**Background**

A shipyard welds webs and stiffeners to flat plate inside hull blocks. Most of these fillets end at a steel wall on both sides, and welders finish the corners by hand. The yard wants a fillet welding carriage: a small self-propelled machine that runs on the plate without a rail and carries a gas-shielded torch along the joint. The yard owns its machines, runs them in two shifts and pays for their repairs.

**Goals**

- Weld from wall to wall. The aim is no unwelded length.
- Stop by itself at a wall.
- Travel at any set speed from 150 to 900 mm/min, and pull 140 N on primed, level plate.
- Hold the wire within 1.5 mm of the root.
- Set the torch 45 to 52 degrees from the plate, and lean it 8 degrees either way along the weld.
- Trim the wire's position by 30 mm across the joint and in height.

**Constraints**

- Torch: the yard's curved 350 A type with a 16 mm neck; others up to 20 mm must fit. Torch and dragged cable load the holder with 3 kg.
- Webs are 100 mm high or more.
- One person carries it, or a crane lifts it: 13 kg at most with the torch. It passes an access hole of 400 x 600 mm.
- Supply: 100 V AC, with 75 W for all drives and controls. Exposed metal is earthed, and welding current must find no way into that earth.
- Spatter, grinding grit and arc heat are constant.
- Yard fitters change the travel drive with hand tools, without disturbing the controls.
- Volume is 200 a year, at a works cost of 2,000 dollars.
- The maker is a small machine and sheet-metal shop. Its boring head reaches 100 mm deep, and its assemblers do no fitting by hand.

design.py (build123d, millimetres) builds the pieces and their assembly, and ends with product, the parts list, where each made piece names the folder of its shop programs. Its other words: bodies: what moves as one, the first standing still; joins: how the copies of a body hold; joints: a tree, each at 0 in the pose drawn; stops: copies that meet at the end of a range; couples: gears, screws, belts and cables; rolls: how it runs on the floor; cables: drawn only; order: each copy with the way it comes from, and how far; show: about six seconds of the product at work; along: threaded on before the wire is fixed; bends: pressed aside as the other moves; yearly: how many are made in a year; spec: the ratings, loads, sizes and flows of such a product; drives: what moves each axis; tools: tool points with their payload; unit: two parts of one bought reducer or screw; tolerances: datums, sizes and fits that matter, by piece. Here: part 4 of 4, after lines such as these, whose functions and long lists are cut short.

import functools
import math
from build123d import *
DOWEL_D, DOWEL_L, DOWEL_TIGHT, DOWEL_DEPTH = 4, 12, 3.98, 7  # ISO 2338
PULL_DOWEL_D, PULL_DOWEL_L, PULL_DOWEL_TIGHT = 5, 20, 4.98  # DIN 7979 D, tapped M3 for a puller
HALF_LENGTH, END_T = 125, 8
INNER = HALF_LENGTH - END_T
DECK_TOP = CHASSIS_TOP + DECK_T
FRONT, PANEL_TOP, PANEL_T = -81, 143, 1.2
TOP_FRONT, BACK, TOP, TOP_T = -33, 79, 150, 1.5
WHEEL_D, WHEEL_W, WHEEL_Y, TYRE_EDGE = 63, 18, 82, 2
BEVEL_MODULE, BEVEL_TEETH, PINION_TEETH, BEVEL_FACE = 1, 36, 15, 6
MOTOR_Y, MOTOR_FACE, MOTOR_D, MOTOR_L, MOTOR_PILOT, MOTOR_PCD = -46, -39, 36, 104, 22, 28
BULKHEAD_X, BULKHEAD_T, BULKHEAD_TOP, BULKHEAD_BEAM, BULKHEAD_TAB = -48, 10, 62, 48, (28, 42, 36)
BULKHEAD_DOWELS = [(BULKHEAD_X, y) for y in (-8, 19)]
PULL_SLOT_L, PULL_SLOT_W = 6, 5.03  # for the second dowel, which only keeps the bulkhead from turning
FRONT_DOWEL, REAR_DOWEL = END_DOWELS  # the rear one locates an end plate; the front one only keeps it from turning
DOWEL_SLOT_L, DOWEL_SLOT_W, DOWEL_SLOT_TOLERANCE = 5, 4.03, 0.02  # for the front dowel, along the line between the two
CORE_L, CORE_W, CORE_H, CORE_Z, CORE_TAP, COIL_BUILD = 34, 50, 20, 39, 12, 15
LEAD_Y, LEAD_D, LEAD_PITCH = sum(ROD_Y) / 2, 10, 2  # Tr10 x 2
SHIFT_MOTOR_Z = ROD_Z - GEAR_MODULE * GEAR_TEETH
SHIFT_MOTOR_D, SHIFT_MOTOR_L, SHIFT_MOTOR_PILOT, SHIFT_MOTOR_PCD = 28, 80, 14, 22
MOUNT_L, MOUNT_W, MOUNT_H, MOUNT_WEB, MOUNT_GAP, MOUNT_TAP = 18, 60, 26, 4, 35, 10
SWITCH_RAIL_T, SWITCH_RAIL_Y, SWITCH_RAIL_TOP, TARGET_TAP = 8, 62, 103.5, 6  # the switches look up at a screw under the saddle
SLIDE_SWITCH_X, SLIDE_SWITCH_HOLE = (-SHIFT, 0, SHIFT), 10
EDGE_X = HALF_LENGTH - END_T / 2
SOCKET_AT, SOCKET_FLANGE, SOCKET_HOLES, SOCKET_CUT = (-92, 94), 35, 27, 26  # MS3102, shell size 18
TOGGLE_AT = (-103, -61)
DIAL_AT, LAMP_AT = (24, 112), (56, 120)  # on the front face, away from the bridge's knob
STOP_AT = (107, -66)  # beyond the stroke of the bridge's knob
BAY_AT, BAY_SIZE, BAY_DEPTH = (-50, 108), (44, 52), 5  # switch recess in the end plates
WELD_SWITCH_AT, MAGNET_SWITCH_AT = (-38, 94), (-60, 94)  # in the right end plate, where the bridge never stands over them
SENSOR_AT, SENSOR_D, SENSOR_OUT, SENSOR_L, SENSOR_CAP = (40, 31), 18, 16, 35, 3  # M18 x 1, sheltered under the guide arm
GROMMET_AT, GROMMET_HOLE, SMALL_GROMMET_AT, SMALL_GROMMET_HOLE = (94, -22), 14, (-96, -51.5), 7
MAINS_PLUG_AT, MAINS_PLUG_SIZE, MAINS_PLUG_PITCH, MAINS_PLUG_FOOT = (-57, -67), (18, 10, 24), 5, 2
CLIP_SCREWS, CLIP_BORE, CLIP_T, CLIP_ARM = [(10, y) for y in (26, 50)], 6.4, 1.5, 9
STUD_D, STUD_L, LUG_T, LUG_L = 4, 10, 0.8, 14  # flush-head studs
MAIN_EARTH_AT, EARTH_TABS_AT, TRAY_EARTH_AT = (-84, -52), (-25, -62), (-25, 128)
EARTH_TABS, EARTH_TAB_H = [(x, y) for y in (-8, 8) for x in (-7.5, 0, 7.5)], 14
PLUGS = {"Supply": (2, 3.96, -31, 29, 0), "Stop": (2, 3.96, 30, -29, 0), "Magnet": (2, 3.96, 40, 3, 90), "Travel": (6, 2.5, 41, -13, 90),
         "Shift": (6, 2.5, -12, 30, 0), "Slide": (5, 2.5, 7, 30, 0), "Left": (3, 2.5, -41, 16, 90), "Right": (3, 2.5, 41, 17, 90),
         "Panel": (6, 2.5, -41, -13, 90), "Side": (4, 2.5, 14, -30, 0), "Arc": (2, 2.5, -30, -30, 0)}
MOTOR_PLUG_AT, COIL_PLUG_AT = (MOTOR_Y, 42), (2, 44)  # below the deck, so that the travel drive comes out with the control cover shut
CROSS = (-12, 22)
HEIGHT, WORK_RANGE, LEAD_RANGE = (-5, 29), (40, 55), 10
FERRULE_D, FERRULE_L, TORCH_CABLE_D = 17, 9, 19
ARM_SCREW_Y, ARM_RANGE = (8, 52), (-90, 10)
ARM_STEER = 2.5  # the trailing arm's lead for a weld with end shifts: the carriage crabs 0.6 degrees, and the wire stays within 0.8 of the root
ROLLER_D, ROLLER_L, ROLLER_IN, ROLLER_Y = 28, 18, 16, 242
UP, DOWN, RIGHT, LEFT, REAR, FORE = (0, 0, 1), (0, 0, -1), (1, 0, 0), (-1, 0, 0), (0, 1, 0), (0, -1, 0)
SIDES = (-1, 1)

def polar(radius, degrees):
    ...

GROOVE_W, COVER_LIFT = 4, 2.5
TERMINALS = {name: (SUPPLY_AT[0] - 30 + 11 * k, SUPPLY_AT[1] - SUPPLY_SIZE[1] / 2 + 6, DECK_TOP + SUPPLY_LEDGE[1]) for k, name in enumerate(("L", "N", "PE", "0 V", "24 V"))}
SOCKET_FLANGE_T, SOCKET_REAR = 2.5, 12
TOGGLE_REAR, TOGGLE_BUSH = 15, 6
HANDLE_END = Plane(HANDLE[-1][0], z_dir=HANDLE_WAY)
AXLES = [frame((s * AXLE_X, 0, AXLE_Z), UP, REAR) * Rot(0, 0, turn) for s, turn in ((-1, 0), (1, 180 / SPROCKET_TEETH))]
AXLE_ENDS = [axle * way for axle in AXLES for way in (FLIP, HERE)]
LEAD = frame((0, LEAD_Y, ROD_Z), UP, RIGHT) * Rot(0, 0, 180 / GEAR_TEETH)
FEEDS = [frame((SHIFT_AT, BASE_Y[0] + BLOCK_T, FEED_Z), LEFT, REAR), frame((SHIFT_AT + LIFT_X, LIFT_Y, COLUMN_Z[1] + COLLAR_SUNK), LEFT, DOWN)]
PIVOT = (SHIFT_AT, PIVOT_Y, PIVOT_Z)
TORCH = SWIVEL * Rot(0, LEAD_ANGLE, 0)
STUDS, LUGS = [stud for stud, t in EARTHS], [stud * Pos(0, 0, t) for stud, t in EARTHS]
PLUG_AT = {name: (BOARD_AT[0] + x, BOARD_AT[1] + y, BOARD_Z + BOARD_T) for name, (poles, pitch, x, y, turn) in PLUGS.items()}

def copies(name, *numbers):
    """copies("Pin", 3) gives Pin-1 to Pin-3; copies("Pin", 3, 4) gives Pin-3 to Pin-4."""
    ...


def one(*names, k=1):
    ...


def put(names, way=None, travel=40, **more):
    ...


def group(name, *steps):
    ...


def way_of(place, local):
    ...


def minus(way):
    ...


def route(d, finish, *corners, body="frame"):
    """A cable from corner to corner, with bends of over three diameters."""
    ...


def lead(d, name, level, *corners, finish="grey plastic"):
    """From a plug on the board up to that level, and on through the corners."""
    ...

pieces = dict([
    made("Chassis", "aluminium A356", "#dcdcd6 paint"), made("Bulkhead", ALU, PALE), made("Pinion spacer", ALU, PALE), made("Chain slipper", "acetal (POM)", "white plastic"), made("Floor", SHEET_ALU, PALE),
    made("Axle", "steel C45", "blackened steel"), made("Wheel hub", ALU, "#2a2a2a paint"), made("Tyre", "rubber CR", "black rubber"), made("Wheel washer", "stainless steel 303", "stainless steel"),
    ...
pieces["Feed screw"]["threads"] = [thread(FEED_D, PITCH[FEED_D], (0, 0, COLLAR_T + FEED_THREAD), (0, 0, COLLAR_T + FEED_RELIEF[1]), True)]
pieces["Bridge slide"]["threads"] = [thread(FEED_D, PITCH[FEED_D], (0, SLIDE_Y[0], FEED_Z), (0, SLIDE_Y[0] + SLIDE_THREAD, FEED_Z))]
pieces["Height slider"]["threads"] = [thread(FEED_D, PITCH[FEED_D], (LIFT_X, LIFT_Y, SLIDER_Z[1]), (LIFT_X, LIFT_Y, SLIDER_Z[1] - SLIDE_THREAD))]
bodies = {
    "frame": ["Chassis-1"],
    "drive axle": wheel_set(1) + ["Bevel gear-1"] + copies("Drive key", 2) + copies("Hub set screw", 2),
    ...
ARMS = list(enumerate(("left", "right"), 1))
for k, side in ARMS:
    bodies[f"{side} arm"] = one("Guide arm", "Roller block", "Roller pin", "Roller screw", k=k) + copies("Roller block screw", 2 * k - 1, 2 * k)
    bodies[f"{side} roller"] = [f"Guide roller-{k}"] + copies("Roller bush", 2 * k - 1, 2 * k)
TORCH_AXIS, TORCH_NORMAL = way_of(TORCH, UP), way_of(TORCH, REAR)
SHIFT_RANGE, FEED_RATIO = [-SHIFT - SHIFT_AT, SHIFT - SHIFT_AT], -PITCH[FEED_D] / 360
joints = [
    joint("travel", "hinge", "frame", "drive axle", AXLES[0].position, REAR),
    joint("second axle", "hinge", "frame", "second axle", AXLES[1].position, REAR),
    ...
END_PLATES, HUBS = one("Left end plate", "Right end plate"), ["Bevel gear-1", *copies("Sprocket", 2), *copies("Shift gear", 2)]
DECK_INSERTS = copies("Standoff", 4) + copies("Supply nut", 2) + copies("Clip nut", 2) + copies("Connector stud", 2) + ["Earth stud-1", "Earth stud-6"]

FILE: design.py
joins = [
    *[[c, "Chassis-1", "press"] for c in copies("Bulkhead dowel", 2) + copies("End dowel", 4)],
    *[[c, "Chassis-1", "snap"] for c in copies("Circlip", 4)],
    *[[f"Axle bearing inner-{k}", f"Axle-{(k + 1) // 2}", "press"] for k in range(1, 5)],
    *[[c, "Bevel pinion-1", "press"] for c in copies("Pinion bearing inner", 2)],
    *[[f"Tyre-{k}", f"Wheel hub-{k}", "overmould"] for k in range(1, 5)],
    *[[f"Wheel screw-{k}", f"Axle-{(k + 1) // 2}", "glue"] for k in range(1, 5)],  # medium thread locker
    *[[c, hub, "glue"] for c, hub in zip(copies("Hub set screw", 3) + copies("Gear set screw", 2), HUBS)],  # medium thread locker
    *[[f"{name}-{k}", f"{into}-{(k + 1) // 2}", "glue"] for name, into in (("Shoe screw", "Pole"), ("Hanger screw", "Pole shoe")) for k in range(1, 5)],  # medium thread locker
    *[[c, "Magnet core-1", "glue"] for c in copies("Core screw", 4)],  # medium thread locker
    *[[c, "Deck-1", "press"] for c in DECK_INSERTS],
    *[[c, into, "press"] for c, into in zip(copies("Earth stud", 2, 5) + ["Cover earth stud-1"], END_PLATES + one("Top cover", "Spatter tray", "Control cover"))],
    *[[c, "Deck-1", "snap"] for c in one("Grommet", "Small grommet")],
    ["Heat pad-1", "Magnet coil-1", "glue"],
    *[[f"{name} plug-1", "Controller board-1", "solder"] for name in PLUGS],  # only the header is soldered; its plug pulls off
    *[[f"Screw bearing outer-{k}", END_PLATES[k - 1], "press"] for k in (1, 2)],
    *[[f"Buffer-{k}", f"Guide rod-{2 - k % 2}", "press"] for k in range(1, 5)],
    *[[c, "Saddle-1", "press"] for c in copies("Saddle bush", 4) + copies("Rod wiper", 4)],
    *[[f"Roller bush-{k}", f"Guide roller-{(k + 1) // 2}", "press"] for k in range(1, 5)],
    *[[c, "Control cover-1", "press"] for c in copies("Socket nut", 4)],
    *[[c, "Top cover-1", "press"] for c in copies("Plate nut", 4)],
    ["Power switch-1", "Left end plate-1", "snap"], ["Stop pin-1", "Bridge slide-1", "press"], ["Height stop pin-1", "Side plate-1", "press"],
    ["Torch sleeve-1", "Torch clamp-1", "clamp"], ["Torch neck-1", "Torch sleeve-1", "clamp"],
    ["Lifting eye-1", "Eye sleeve-1", "weld"],  # TIG fillets with 309L rod
    ["Quick link-1", "Lifting eye-1", "linked"],
]


def bearing_end(k):
    out = (0, SIDES[(k + 1) % 2], 0)
    return [put(one("Axle bearing outer", "Axle bearing inner", k=k), out), put(f"Circlip-{k}", out)]


def wheel_end(k):
    out = (0, SIDES[(k + 1) % 2], 0)
    return [put(f"Wheel key-{k}", path=[[3 * v for v in way_of(AXLE_ENDS[k - 1], RIGHT)], [30 * v for v in out]]), group(f"wheel {k}", put(f"Wheel hub-{k}"), put(f"Tyre-{k}", out)),  # the tyre is vulcanised onto its hub
            put(f"@wheel {k}", out), put(f"Wheel washer-{k}", out), put(f"Wheel screw-{k}", out)]


def earth(k, terminal=None):
    way = way_of(LUGS[k - 1], UP)
    return [put(name, way, 12) for name in (terminal or f"Earth lug-{k}", *one("Earth spring washer", "Earth nut", k=k))]


def feed(k, block, knob, screws, side):
    back = way_of(FEEDS[k - 1], DOWN)
    return [put(f"Feed screw-{k}", back, 60), put(block, back), put(screws, UP), put(knob, back), put(f"Knob set screw-{k}", side)]


def guide_arm(k):
    out, pair = (SIDES[k - 1], 0, 0), (2 * k - 1, 2 * k)
    return [put(f"Arm spacer-{k}", out), put(copies("Spacer screw", *pair), out),
            group(f"roller {k}", put(f"Guide roller-{k}"), put(f"Roller bush-{pair[0]}", DOWN), put(f"Roller bush-{pair[1]}", UP)),
            group(f"arm {k}", put(f"Roller pin-{k}"), put(f"@roller {k}", UP), put(f"Roller block-{k}", UP), put(f"Roller screw-{k}", UP), put(f"Guide arm-{k}", out), put(copies("Roller block screw", *pair), out)),
            put(f"@arm {k}", out), put(copies("Arm screw", *pair), out)]


order = [
    put("Chassis-1"),
    put("Bevel gear-1", path=[[0, 8, 0], [0, 0, -50]]), put(copies("Sprocket", 2), path=[[0, -8, 0], [0, 0, -50]]),
    group("drive axle", put("Axle-1"), put(copies("Drive key", 2), UP)), put("@drive axle", REAR, 210),
    group("second axle", put("Axle-2"), put("Drive key-3", way_of(AXLES[1], RIGHT))), put("@second axle", REAR, 210),
    *[step for k in range(1, 5) for step in bearing_end(k)],
    put(copies("Hub set screw", 2), DOWN), put("Hub set screw-3", way_of(AXLES[1], LEFT)),
    put("Chain-1", in_place="wound"),  # laid round the sprockets and closed by its connecting link
    group("pinion", put("Bevel pinion-1"), put(one("Pinion bearing outer", "Pinion bearing inner"), RIGHT), put("Pinion spacer-1", RIGHT), put(one("Pinion bearing outer", "Pinion bearing inner", k=2), RIGHT)),
    group("travel drive", put("Bulkhead-1"), put("@pinion", LEFT), put(one("Travel motor", "Travel motor shaft"), RIGHT), put(copies("Bearing retainer", 4), LEFT), put(copies("Travel motor screw", 4), LEFT)),
    put("@travel drive", path=[[6, 0, 0], [0, 0, -60]]), put(copies("Bulkhead dowel", 2) + copies("Bulkhead screw", 2), DOWN, 60),
    put("Chain slipper-1", path=[[-4, 0, 0], [0, -12, 0], [0, 0, -60]]), put("Slipper washer-1", LEFT, 20), put("Slipper screw-1", LEFT, 20),
    group("magnet", put("Magnet core-1"), put("Magnet coil-1", REAR, 50), put("Pole-1", REAR), put("Pole-2", FORE), put(copies("Core screw", 2), REAR), put(copies("Core screw", 3, 4), FORE),
          put(copies("Pole shoe", 2), DOWN), put(copies("Shoe screw", 4), DOWN), put(copies("Magnet hanger", 2), UP), put(copies("Hanger screw", 4), UP), put("Heat pad-1", UP)),
    put("@magnet", DOWN, 70), put("Hanger washer-1", REAR), put("Hanger bolt-1", REAR), put("Hanger washer-2", FORE), put("Hanger bolt-2", FORE),
    *[step for k in range(1, 5) for step in wheel_end(k)],
    put("Floor-1", RIGHT, 120), put("Floor-2", LEFT, 120), put(copies("Floor screw", 8), DOWN),
    group("deck", put("Deck-1"), put(DECK_INSERTS, DOWN), put(one("Grommet", "Small grommet"), UP)),
    put("@deck", UP), put(copies("Deck screw", 6), UP), *earth(1), *earth(7, "Earth tabs-1"),
    put(one("Power supply", "Mains connector") + copies("Cable clip", 2), UP), put(copies("Supply screw", 2) + copies("Connector nut", 2) + copies("Clip screw", 2), UP),
    group("controller", put("Controller board-1"), put([f"{name} plug-1" for name in PLUGS], UP)), put("@controller", UP), put(copies("Board screw", 4), UP),
    put(copies("End dowel", 2), LEFT), put(copies("End dowel", 3, 4), RIGHT),
    group("left end", put("Left end plate-1"), put(one("Screw bearing outer", "Screw bearing inner"), RIGHT), put("Earth stud-2", LEFT), *earth(2), put(one("End sensor", "Power switch", "Fuse holder"), LEFT),
          put(one("Sensor nut", "Fuse nut"), RIGHT), put("Sensor nut-3", LEFT), put(copies("Guide rod", 2), RIGHT), put(copies("Buffer", 2), RIGHT, 250)),
    put("@left end", LEFT, 260), put(copies("End screw", 4), LEFT),
    group("saddle", put("Saddle-1"), put(copies("Saddle bush", 2) + ["Lead nut-1"], LEFT), put(copies("Saddle bush", 3, 4), RIGHT), put(copies("Nut screw", 2) + copies("Rod wiper", 2), LEFT),
          put(copies("Rod wiper", 3, 4), RIGHT), put("Target screw-1", DOWN), put("Lead screw-1", RIGHT, 180), put("Shift gear-1", RIGHT), put("Gear set screw-1", way_of(LEAD, RIGHT))),
    put("@saddle", RIGHT, 260), put(copies("Buffer", 3, 4), RIGHT),
    group("switch rail", put("Switch rail-1"), put(copies("Slide switch", 3), UP), put(copies("Switch screw", 3), UP)),
    put("@switch rail", REAR), put("Rail screw-2", LEFT),
    group("shift drive", put("Motor mount-1"), put(one("Shift motor", "Shift motor shaft"), LEFT), put(copies("Shift motor screw", 2), RIGHT), put("Shift gear-2", RIGHT), put("Gear set screw-2", UP)),
    group("right end", put("Right end plate-1"), put(one("Screw bearing outer", "Screw bearing inner", k=2), LEFT), put("Earth stud-3", RIGHT), *earth(3), put("End sensor-2", RIGHT), put("Sensor nut-2", LEFT),
          put(one("Weld switch", "Magnet switch"), LEFT), put(["Sensor nut-4"] + copies("Switch nut", 2), RIGHT), put("@shift drive", LEFT), put(copies("Mount screw", 2), RIGHT)),
    put("@right end", RIGHT, 120), put(copies("End screw", 5, 8) + ["Rail screw-4"], RIGHT),
    put("Front rail-1", FORE, 110), put("Rail screw-1", LEFT), put("Rail screw-3", RIGHT),
    group("tray", put("Spatter tray-1"), put("Earth stud-5", REAR), *earth(5)), put("@tray", FORE, 100), put(copies("Tray screw", 2), FORE),
    group("panel", put("Control cover-1"), put("Cover earth stud-1", FORE), put(copies("Socket nut", 4), REAR, 15), *earth(6), put("Socket-1", FORE), put(copies("Socket screw", 4), FORE),
          put("Travel switch-1", DOWN, 18), put("Switch ring-1", UP), put(["Switch nut-3", "Stop button-1"], UP), put("Button nut-1", DOWN), put("Pilot lamp-1", FORE), put("Lamp nut-1", REAR),
          put(one("Potentiometer", "Potentiometer shaft"), REAR, 15), put("Speed scale-1", FORE), put("Potentiometer nut-1", FORE), put("Speed dial-1", FORE), put("Dial set screw-1", DOWN)),
    put("@panel", path=[[0, 0, COVER_LIFT], [0, -80, 0]]), put(copies("Cover screw", 2), UP), put(copies("Cover screw", 3, 4), FORE),  # plugged in while it stands forward
    group("top", put("Top cover-1"), put(copies("Plate nut", 4), DOWN), put("Earth stud-4", REAR), *earth(4),
          put("Slot plate-1", UP), put(copies("Plate screw", 4), UP), put("Slot brush-1", DOWN), put(copies("Brush screw", 2), UP), put(copies("Brush nut", 2), DOWN)),
    put("@top", path=[[0, 0, 15], [0, 12, 0], [0, 0, 80]]), put(copies("Top screw", 2), UP), put(copies("Skirt screw", 2), REAR), put("Heat shield-1", REAR), put(copies("Shield screw", 2), REAR),
    put("Bridge base-1", UP), put("Neck screw-1", UP), put("Bridge slide-1", REAR, 90), put("Gib-1", REAR, 90), put(copies("Gib screw", 2), RIGHT), put(copies("Gib lock nut", 2), RIGHT), put("Stop pin-1", UP),
    *feed(1, "Screw block-1", "Knob-1", copies("Block screw", 2) + ["Lock screw-1"], UP),
    put("Head block-1", UP), put(copies("Head screw", 2), UP), group("column", put("Side plate-1"), put("Height stop pin-1", REAR)), put("@column", RIGHT), put(copies("Lug screw", 2), RIGHT),
    put("Height slider-1", UP, 80), put("Height gib-1", UP, 80), put(copies("Gib screw", 3, 4) + ["Height lock screw-1"], RIGHT), put(copies("Gib lock nut", 3, 4), RIGHT),
    *feed(2, "Height block-1", "Height knob-1", copies("Block screw", 3, 4), REAR),
    group("holder", put("Torch clamp-1"), put("Torch sleeve-1", TORCH_AXIS), put("Wing screw-1", TORCH_NORMAL), put("Swivel-1", minus(TORCH_NORMAL)),
          put(one("Swivel spring washer", "Lead angle spring washer"), minus(TORCH_NORMAL)), put(one("Swivel screw", "Lead angle screw"), minus(TORCH_NORMAL))),
    put("@holder", LEFT), put("Pivot screw-1", RIGHT),
    put(one("Torch neck", "Torch handle", "Torch ferrule"), TORCH_AXIS, 220), put("Gas nozzle-1", minus(TORCH_AXIS), 70),
    *guide_arm(1), *guide_arm(2),
    group("eye", put("Lifting eye-1"), put("Quick link-1", along="Lifting eye-1"), put("Eye sleeve-1", DOWN)),  # the link opens, and is hooked on after welding and blacking
    group("handle", put("Handle bar-1"), put("@eye", RIGHT, 170), put("Sleeve set screw-1", DOWN), put("Grip-1", LEFT, 90), put("Grip-2", RIGHT, 90)),
    put(copies("Leg washer", 2), LEFT), put("Bail leg-1", LEFT), put(copies("Leg screw", 2), LEFT), put(copies("Leg washer", 3, 4), RIGHT), put("Bail leg-2", RIGHT), put(copies("Leg screw", 3, 4), RIGHT),
    put("@handle", UP), put("Bar screw-1", LEFT), put("Bar screw-2", RIGHT),
]

# Supply rails
#   100 V AC, 1.6 A: socket pins A and B > mains connector > fuse T2A > power switch > power supply. The tags on socket, fuse and switch are sleeved
#   Earth: pin C > mains connector > its own stud on the deck. From the deck's earth tabs, a lead each to the supply, both end plates, both covers and the tray.
#   The chassis is earthed by the deck's screws, in bare threads. Tyres, roller bushes and torch sleeve insulate the carriage from the welding circuit.
#   24 V, 3.1 A: power supply > supply plug. It feeds the magnet (1.65 A cold, 1.3 A hot), the sensors and the 5 V converter, and stays on after a stop.
#   24 V drives, 1.1 A at most: the 24 V rail through the stop button's closed contact; it feeds both motor bridges and the arc relay.
#   5 V, 0.1 A: converter U2 on the board, for the processor U1, both encoders, the speed potentiometer and the pilot lamp.
# Loads and inputs
#   Travel motor (0.4 A at 157 N, limited to 0.5 A for the gearhead) and its encoder: bridge U3, travel plug. Shift motor (0.35 A, limited to 0.6 A) and its encoder: bridge U4, shift plug.
#   Magnet coil: transistor Q1 with diode D1, magnet plug. Torch switch pair, socket pins D and E: relay K1, arc plug.
#   End sensors: left and right plugs. Three slide switches: slide plug. Travel switch, potentiometer and pilot lamp: panel plug. Magnet switch and weld switch: side plug.
#   There are no brakes: the lead screw locks itself, and the gearhead's drag holds the carriage on a slope of 10 degrees.
#   After a stop or a loss of power, nothing starts until the travel switch has been at off.
#   Every lead to the control cover has a plug, and a loop that lets the cover stand forward far enough to reach it.
SOCKET_BACK = FRONT + SOCKET_REAR
pin = lambda k: (SOCKET_AT[0] + polar(6, 90 + 72 * k)[0], SOCKET_BACK, SOCKET_AT[1] + polar(6, 90 + 72 * k)[1])
down_to = lambda point, level: [(*point[:2], level), point]
up_from = lambda point, level: [point, (*point[:2], level)]
(left_x, left_y), (right_x, right_y) = SMALL_GROMMET_AT, GROMMET_AT
SENSOR_BACK, SWITCH_Z, REAR_RUN = HALF_LENGTH + SENSOR_OUT - SENSOR_L, SWITCH_RAIL_TOP + 2, BACK - TOP_T - 2
MOTOR_BACK, SHIFT_MOTOR_BACK = MOTOR_FACE + MOTOR_L, INNER - MOUNT_L - SHIFT_MOTOR_L
FUSE_END, ROCKER_END, TOGGLE_END = 24 - HALF_LENGTH, 17.1 - HALF_LENGTH, INNER + BAY_DEPTH - TOGGLE_REAR
MAIN_EARTH, LEFT_EARTH, RIGHT_EARTH, SKIRT_EARTH, TRAY_EARTH, FACE_EARTH = (tuple((lug * Pos(-LUG_L, 0, 2)).position) for lug in LUGS[:6])
TABS = [(EARTH_TABS_AT[0] + x, EARTH_TABS_AT[1] + y, DECK_TOP + EARTH_TAB_H) for x, y in EARTH_TABS]
CLIP_X, CLIP_Z, ON_DECK = CLIP_SCREWS[0][0] - CLIP_ARM, DECK_TOP + CLIP_BORE / 2 + 1, DECK_TOP + 2
pole_in = lambda k: (MAINS_PLUG_AT[0] + k * MAINS_PLUG_PITCH, MAINS_PLUG_AT[1], DECK_TOP + MAINS_PLUG_SIZE[2])
pole_out = lambda k, y=MAINS_PLUG_AT[1] + MAINS_PLUG_SIZE[1] / 2: (MAINS_PLUG_AT[0] + k * MAINS_PLUG_PITCH, y, ON_DECK)
ferrule = TORCH * Location(HANDLE_END)
cables = [
    *[route(1.8, colour, pin(n), (pin(n)[0], y, pin(n)[2]), (x, y, z), *down_to(pole_in(k), z))
      for colour, n, k, x, y, z in (("brown plastic", 0, 1, -90, -62.5, 138), ("blue plastic", 4, 0, -84, -62.5, 135), ("green plastic", 3, -1, -82, -60, 129))],
    route(1.8, "brown plastic", pole_out(1), pole_out(1, -49), (-54, -49, 123), (-88, -42, 123), (FUSE_END, -42, 123)),
    route(1.8, "brown plastic", (FUSE_END, -42, 118), (-94, -42, 118), (-94, -42, 100), (ROCKER_END, -42, 100)),
    route(1.8, "brown plastic", (ROCKER_END, -42, 95), (-101, -42, 95), *down_to(TERMINALS["L"], 95)),
    route(1.8, "blue plastic", pole_out(0), pole_out(0, -49), (-58, -49, 95), (-74, -46, 95), *down_to(TERMINALS["N"], 95)),
    route(1.8, "green plastic", pole_out(-1), pole_out(-1, MAIN_EARTH[1]), MAIN_EARTH),
    route(1.8, "green plastic", *up_from(TABS[3], 99), (-60, -44, 99), *down_to(TERMINALS["PE"], 99)),
    route(1.8, "green plastic", *up_from(TABS[0], 93), (-42, -77, 93), (-46, -77, ON_DECK), (-106, -74, ON_DECK), (*LEFT_EARTH[:2], 88), LEFT_EARTH),
    route(1.8, "green plastic", *up_from(TABS[2], 97), (-10, -43, 97), (98, -43, 97), (*RIGHT_EARTH[:2], 104), RIGHT_EARTH),
    route(1.8, "green plastic", *up_from(TABS[5], 93), (-11.5, -40, 93), (-11.5, -36, ON_DECK), (-11.5, 60, ON_DECK), (-4, 71, 80), (38, 71, SKIRT_EARTH[2]), (43, *SKIRT_EARTH[1:]), SKIRT_EARTH),
    route(1.8, "green plastic", *up_from(TABS[4], 102), *down_to(TRAY_EARTH, 102)),
    route(1.8, "green plastic", *up_from(TABS[1], 134), (-8, -77, 134), (-8, *FACE_EARTH[1:]), FACE_EARTH),
    lead(1.8, "Supply", 104.5, *down_to(TERMINALS["24 V"], 104.5), finish="red plastic"),
    lead(1.8, "Supply", 99, (-8, -35, 97), (-51, -35, 95), *down_to(TERMINALS["0 V"], 95), finish="black plastic"),
    lead(2.5, "Arc", 118, (-14, -59, 118), (-30, -58, 108), (-80, -55, 108), (pin(1)[0], -56, pin(1)[2]), pin(1)),
    lead(3.5, "Travel", 104, (right_x, right_y - 2, 104), (right_x, right_y - 2, 56), (88, *MOTOR_PLUG_AT), (MOTOR_BACK, *MOTOR_PLUG_AT)),
    *[lead(1.8, "Magnet", 101 + 2 * k, (right_x - 3 + k, right_y + 1 + 2 * k, 101 + 2 * k), (right_x - 3 + k, right_y + 1 + 2 * k, 54), (64, 4 * k, 44), (CORE_W / 2 + COIL_BUILD, 4 * k, 44), finish=colour)
      for k, colour in enumerate(("red plastic", "black plastic"))],
    lead(2.5, "Right", 100, (right_x + 2, right_y + 2, 100), (right_x + 2, right_y + 2, 44), (96, *SENSOR_AT), (SENSOR_BACK, *SENSOR_AT)),
    lead(2.5, "Left", 103, (-14, -60, 103), (-70, -58, 103), (-80, left_y, 103), (left_x, left_y, 103), (left_x, left_y, 54), (-96, -20, 44), (-96, *SENSOR_AT), (-SENSOR_BACK, *SENSOR_AT)),
    lead(3.5, "Shift", 103.5, (-4, -4, 103.5), (-4, LEAD_Y, SHIFT_MOTOR_Z + 6), (SHIFT_MOTOR_BACK, LEAD_Y, SHIFT_MOTOR_Z + 6)),

    *[route(2, "grey plastic", (PLUG_AT["Slide"][0] + dx, PLUG_AT["Slide"][1], PLUG_AT["Slide"][2] + 10), (PLUG_AT["Slide"][0] + dx, PLUG_AT["Slide"][1], 100), (CLIP_X + 4 + dx, -3, 98), (CLIP_X + dx, 12, CLIP_Z),
            (CLIP_X + dx, y, CLIP_Z), (x + 25, REAR_RUN, z), (x + 25, REAR_RUN, SWITCH_Z), (x + 25, SWITCH_RAIL_Y, SWITCH_Z), (x + 18, SWITCH_RAIL_Y, SWITCH_Z))
      for x, dx, y, z in zip(SLIDE_SWITCH_X, (-2, 0, 2), (66, REAR_RUN, 66), (CLIP_Z, CLIP_Z, ON_DECK))],
    lead(2.5, "Panel", 134, (46, -50, 134), (46, -50, DIAL_AT[1]), (DIAL_AT[0], -50, DIAL_AT[1]), (DIAL_AT[0], FRONT + PANEL_T + 10, DIAL_AT[1])),
    lead(2, "Panel", 130, (-26, -47, 130), (-36, -45, 112), (-80, -47, 110), *down_to((*TOGGLE_AT, PANEL_TOP - PANEL_T - TOGGLE_REAR), 112)),
    lead(2, "Panel", 138, (LAMP_AT[0], -46, 138), (LAMP_AT[0], -46, LAMP_AT[1]), (LAMP_AT[0], FRONT + 16, LAMP_AT[1])),
    lead(2.5, "Stop", 134, (88, -74, 134), (88, -74, 104), *down_to((*STOP_AT, PANEL_TOP - 26), 104)),
    *[lead(2, "Side", level, (88, y, level), (96, y, z), (TOGGLE_END, y, z)) for level, (y, z) in ((108, WELD_SWITCH_AT), (100, MAGNET_SWITCH_AT))],
    {"d": TORCH_CABLE_D, "finish": "black rubber", "through": [
        ["torch", list((ferrule * Pos(0, 0, FERRULE_L)).position), list(way_of(ferrule, UP))], ["torch", [58, -60, 237], [0.35, -0.88, -0.33]], ["frame", [96, -130, 174], [0.35, -0.57, -0.74]],
        ["frame", [143, -200, 56], [0.28, -0.56, -0.78]], ["frame", [182, -320, TORCH_CABLE_D / 2], [0.2, -0.98, 0]]]},
]


def end_plate_tolerances(s):
    """Datums are the inner face, the round dowel hole and the slot's lower flank; the upper flank gives the slot its width."""
    beside = lambda dowel, rise: [s * EDGE_X, dowel[0], dowel[1] + rise]
    return {"datums": [[s * INNER, 0, DECK_TOP], beside(REAR_DOWEL, DOWEL_D / 2), beside(FRONT_DOWEL, -DOWEL_SLOT_W / 2)],
            "features": [{"at": beside(FRONT_DOWEL, DOWEL_SLOT_W / 2), "place": DOWEL_SLOT_TOLERANCE}]}


def bulkhead_tolerances():
    """Datums are the seat, the round dowel hole and one flank of the slot; the other flank gives the slot its width."""
    beside = lambda dowel, across: [dowel[0] + across, dowel[1], (BULKHEAD_BEAM + BULKHEAD_TOP) / 2]
    return {"datums": [[BULKHEAD_X, 0, BULKHEAD_TOP], beside(BULKHEAD_DOWELS[0], -PULL_DOWEL_D / 2), beside(BULKHEAD_DOWELS[1], -PULL_SLOT_W / 2)],
            "features": [{"at": beside(BULKHEAD_DOWELS[1], PULL_SLOT_W / 2), "place": DOWEL_SLOT_TOLERANCE}]}


product = {
    "name": "Fillet welding carriage with shifting torch",
    "yearly": 200,
    "pieces": pieces, "bodies": bodies, "joins": joins, "joints": joints, "order": order, "cables": cables,
    "stops": [
        *[{"joint": "torch shift", "at": v, "between": ["Saddle-1", buffer]} for v, buffer in zip(SHIFT_RANGE, ("Buffer-1", "Buffer-3"))],
        *[{"joint": "torch in and out", "at": v, "between": one("Stop pin", "Bridge base")} for v in CROSS],
        *[{"joint": "torch height", "at": v, "between": one("Height slider", stop)} for v, stop in zip(HEIGHT, ("Height stop pin", "Height block"))],
        *[{"joint": f"{side} arm", "at": v, "between": [f"Guide arm-{k}", f"Arm screw-{2 * k - n}"]} for k, side in ARMS for n, v in enumerate(ARM_RANGE)],
    ],
    "couples": [
        {"follows": "travel motor", "drive": "travel", "ratio": BEVEL_TEETH / PINION_TEETH, "between": one("Bevel pinion", "Bevel gear")},
        {"follows": "second axle", "drive": "travel", "between": ["Sprocket-2", "Sprocket-1"], "belt": "Chain-1"},
        {"follows": "lead screw", "drive": "torch shift", "ratio": -360 / LEAD_PITCH, "between": one("Lead screw", "Lead nut"), "unit": True},
        {"follows": "shift motor", "drive": "lead screw", "ratio": -1, "between": ["Shift gear-2", "Shift gear-1"]},
        {"follows": "torch in and out", "drive": "cross knob", "ratio": FEED_RATIO, "between": one("Bridge slide", "Feed screw")},
        {"follows": "torch height", "drive": "height knob", "ratio": FEED_RATIO, "between": ["Height slider-1", "Feed screw-2"]},
    ],
    "bends": [one("Slot brush", "Saddle")],
    "tolerances": {"Left end plate": end_plate_tolerances(-1), "Right end plate": end_plate_tolerances(1), "Bulkhead": bulkhead_tolerances()},
    "rolls": {"along": list(RIGHT), "wheels": [["travel", "Tyre-1"], ["travel", "Tyre-2"], ["second axle", "Tyre-3"], ["second axle", "Tyre-4"]], "driven_by": "travel"},
    "drives": [
        {"joint": "travel", "by": one("Travel motor", "Travel motor shaft"), "rated": 5.1, "peak": 6.8, "speed": 30, "brake": False},
        {"joint": "torch shift", "by": one("Shift motor", "Shift motor shaft"), "rated": 80, "peak": 130, "speed": 16.7, "brake": False},  # leaves about 70 mm unwelded at an end wall, of 150 with the torch fixed
    ],
    "tools": [{"on": "Torch clamp-1", "at": list(PIVOT), "payload_kg": 3}],
    "show": [
        {"move": {"cross knob": 720, "height knob": -1080, "speed dial": -60, "left arm": ARM_STEER}, "seconds": 0.8},
        {"move": {"torch shift": SHIFT_RANGE[0], "work angle": -1, "lead angle": -14}, "seconds": 1},
        {"move": {"torch shift": 0}, "seconds": 1.1, "steady": True},
        {"move": {"travel": 360, **{f"{side} roller": 360 * WHEEL_D / ROLLER_D for k, side in ARMS}}, "seconds": 2.4, "steady": True},
        {"move": {"torch shift": SHIFT_RANGE[1]}, "seconds": 1, "steady": True},
    ],
    "spec": {"grams": 10450, "volts": 100, "watts": 75,
             "loads": [{"on": "Lifting eye-1", "newtons": 400, "way": list(UP)}, {"on": "Torch clamp-1", "newtons": 30, "way": list(DOWN)}, {"joint": "travel", "newton_metres": 5.1},
                       *[{"on": f"Guide roller-{k}", "newtons": 100, "way": list(FORE)} for k, side in ARMS], *[{"on": f"Pole shoe-{k}", "newtons": 90, "way": list(DOWN)} for k in (1, 2)]]},
}
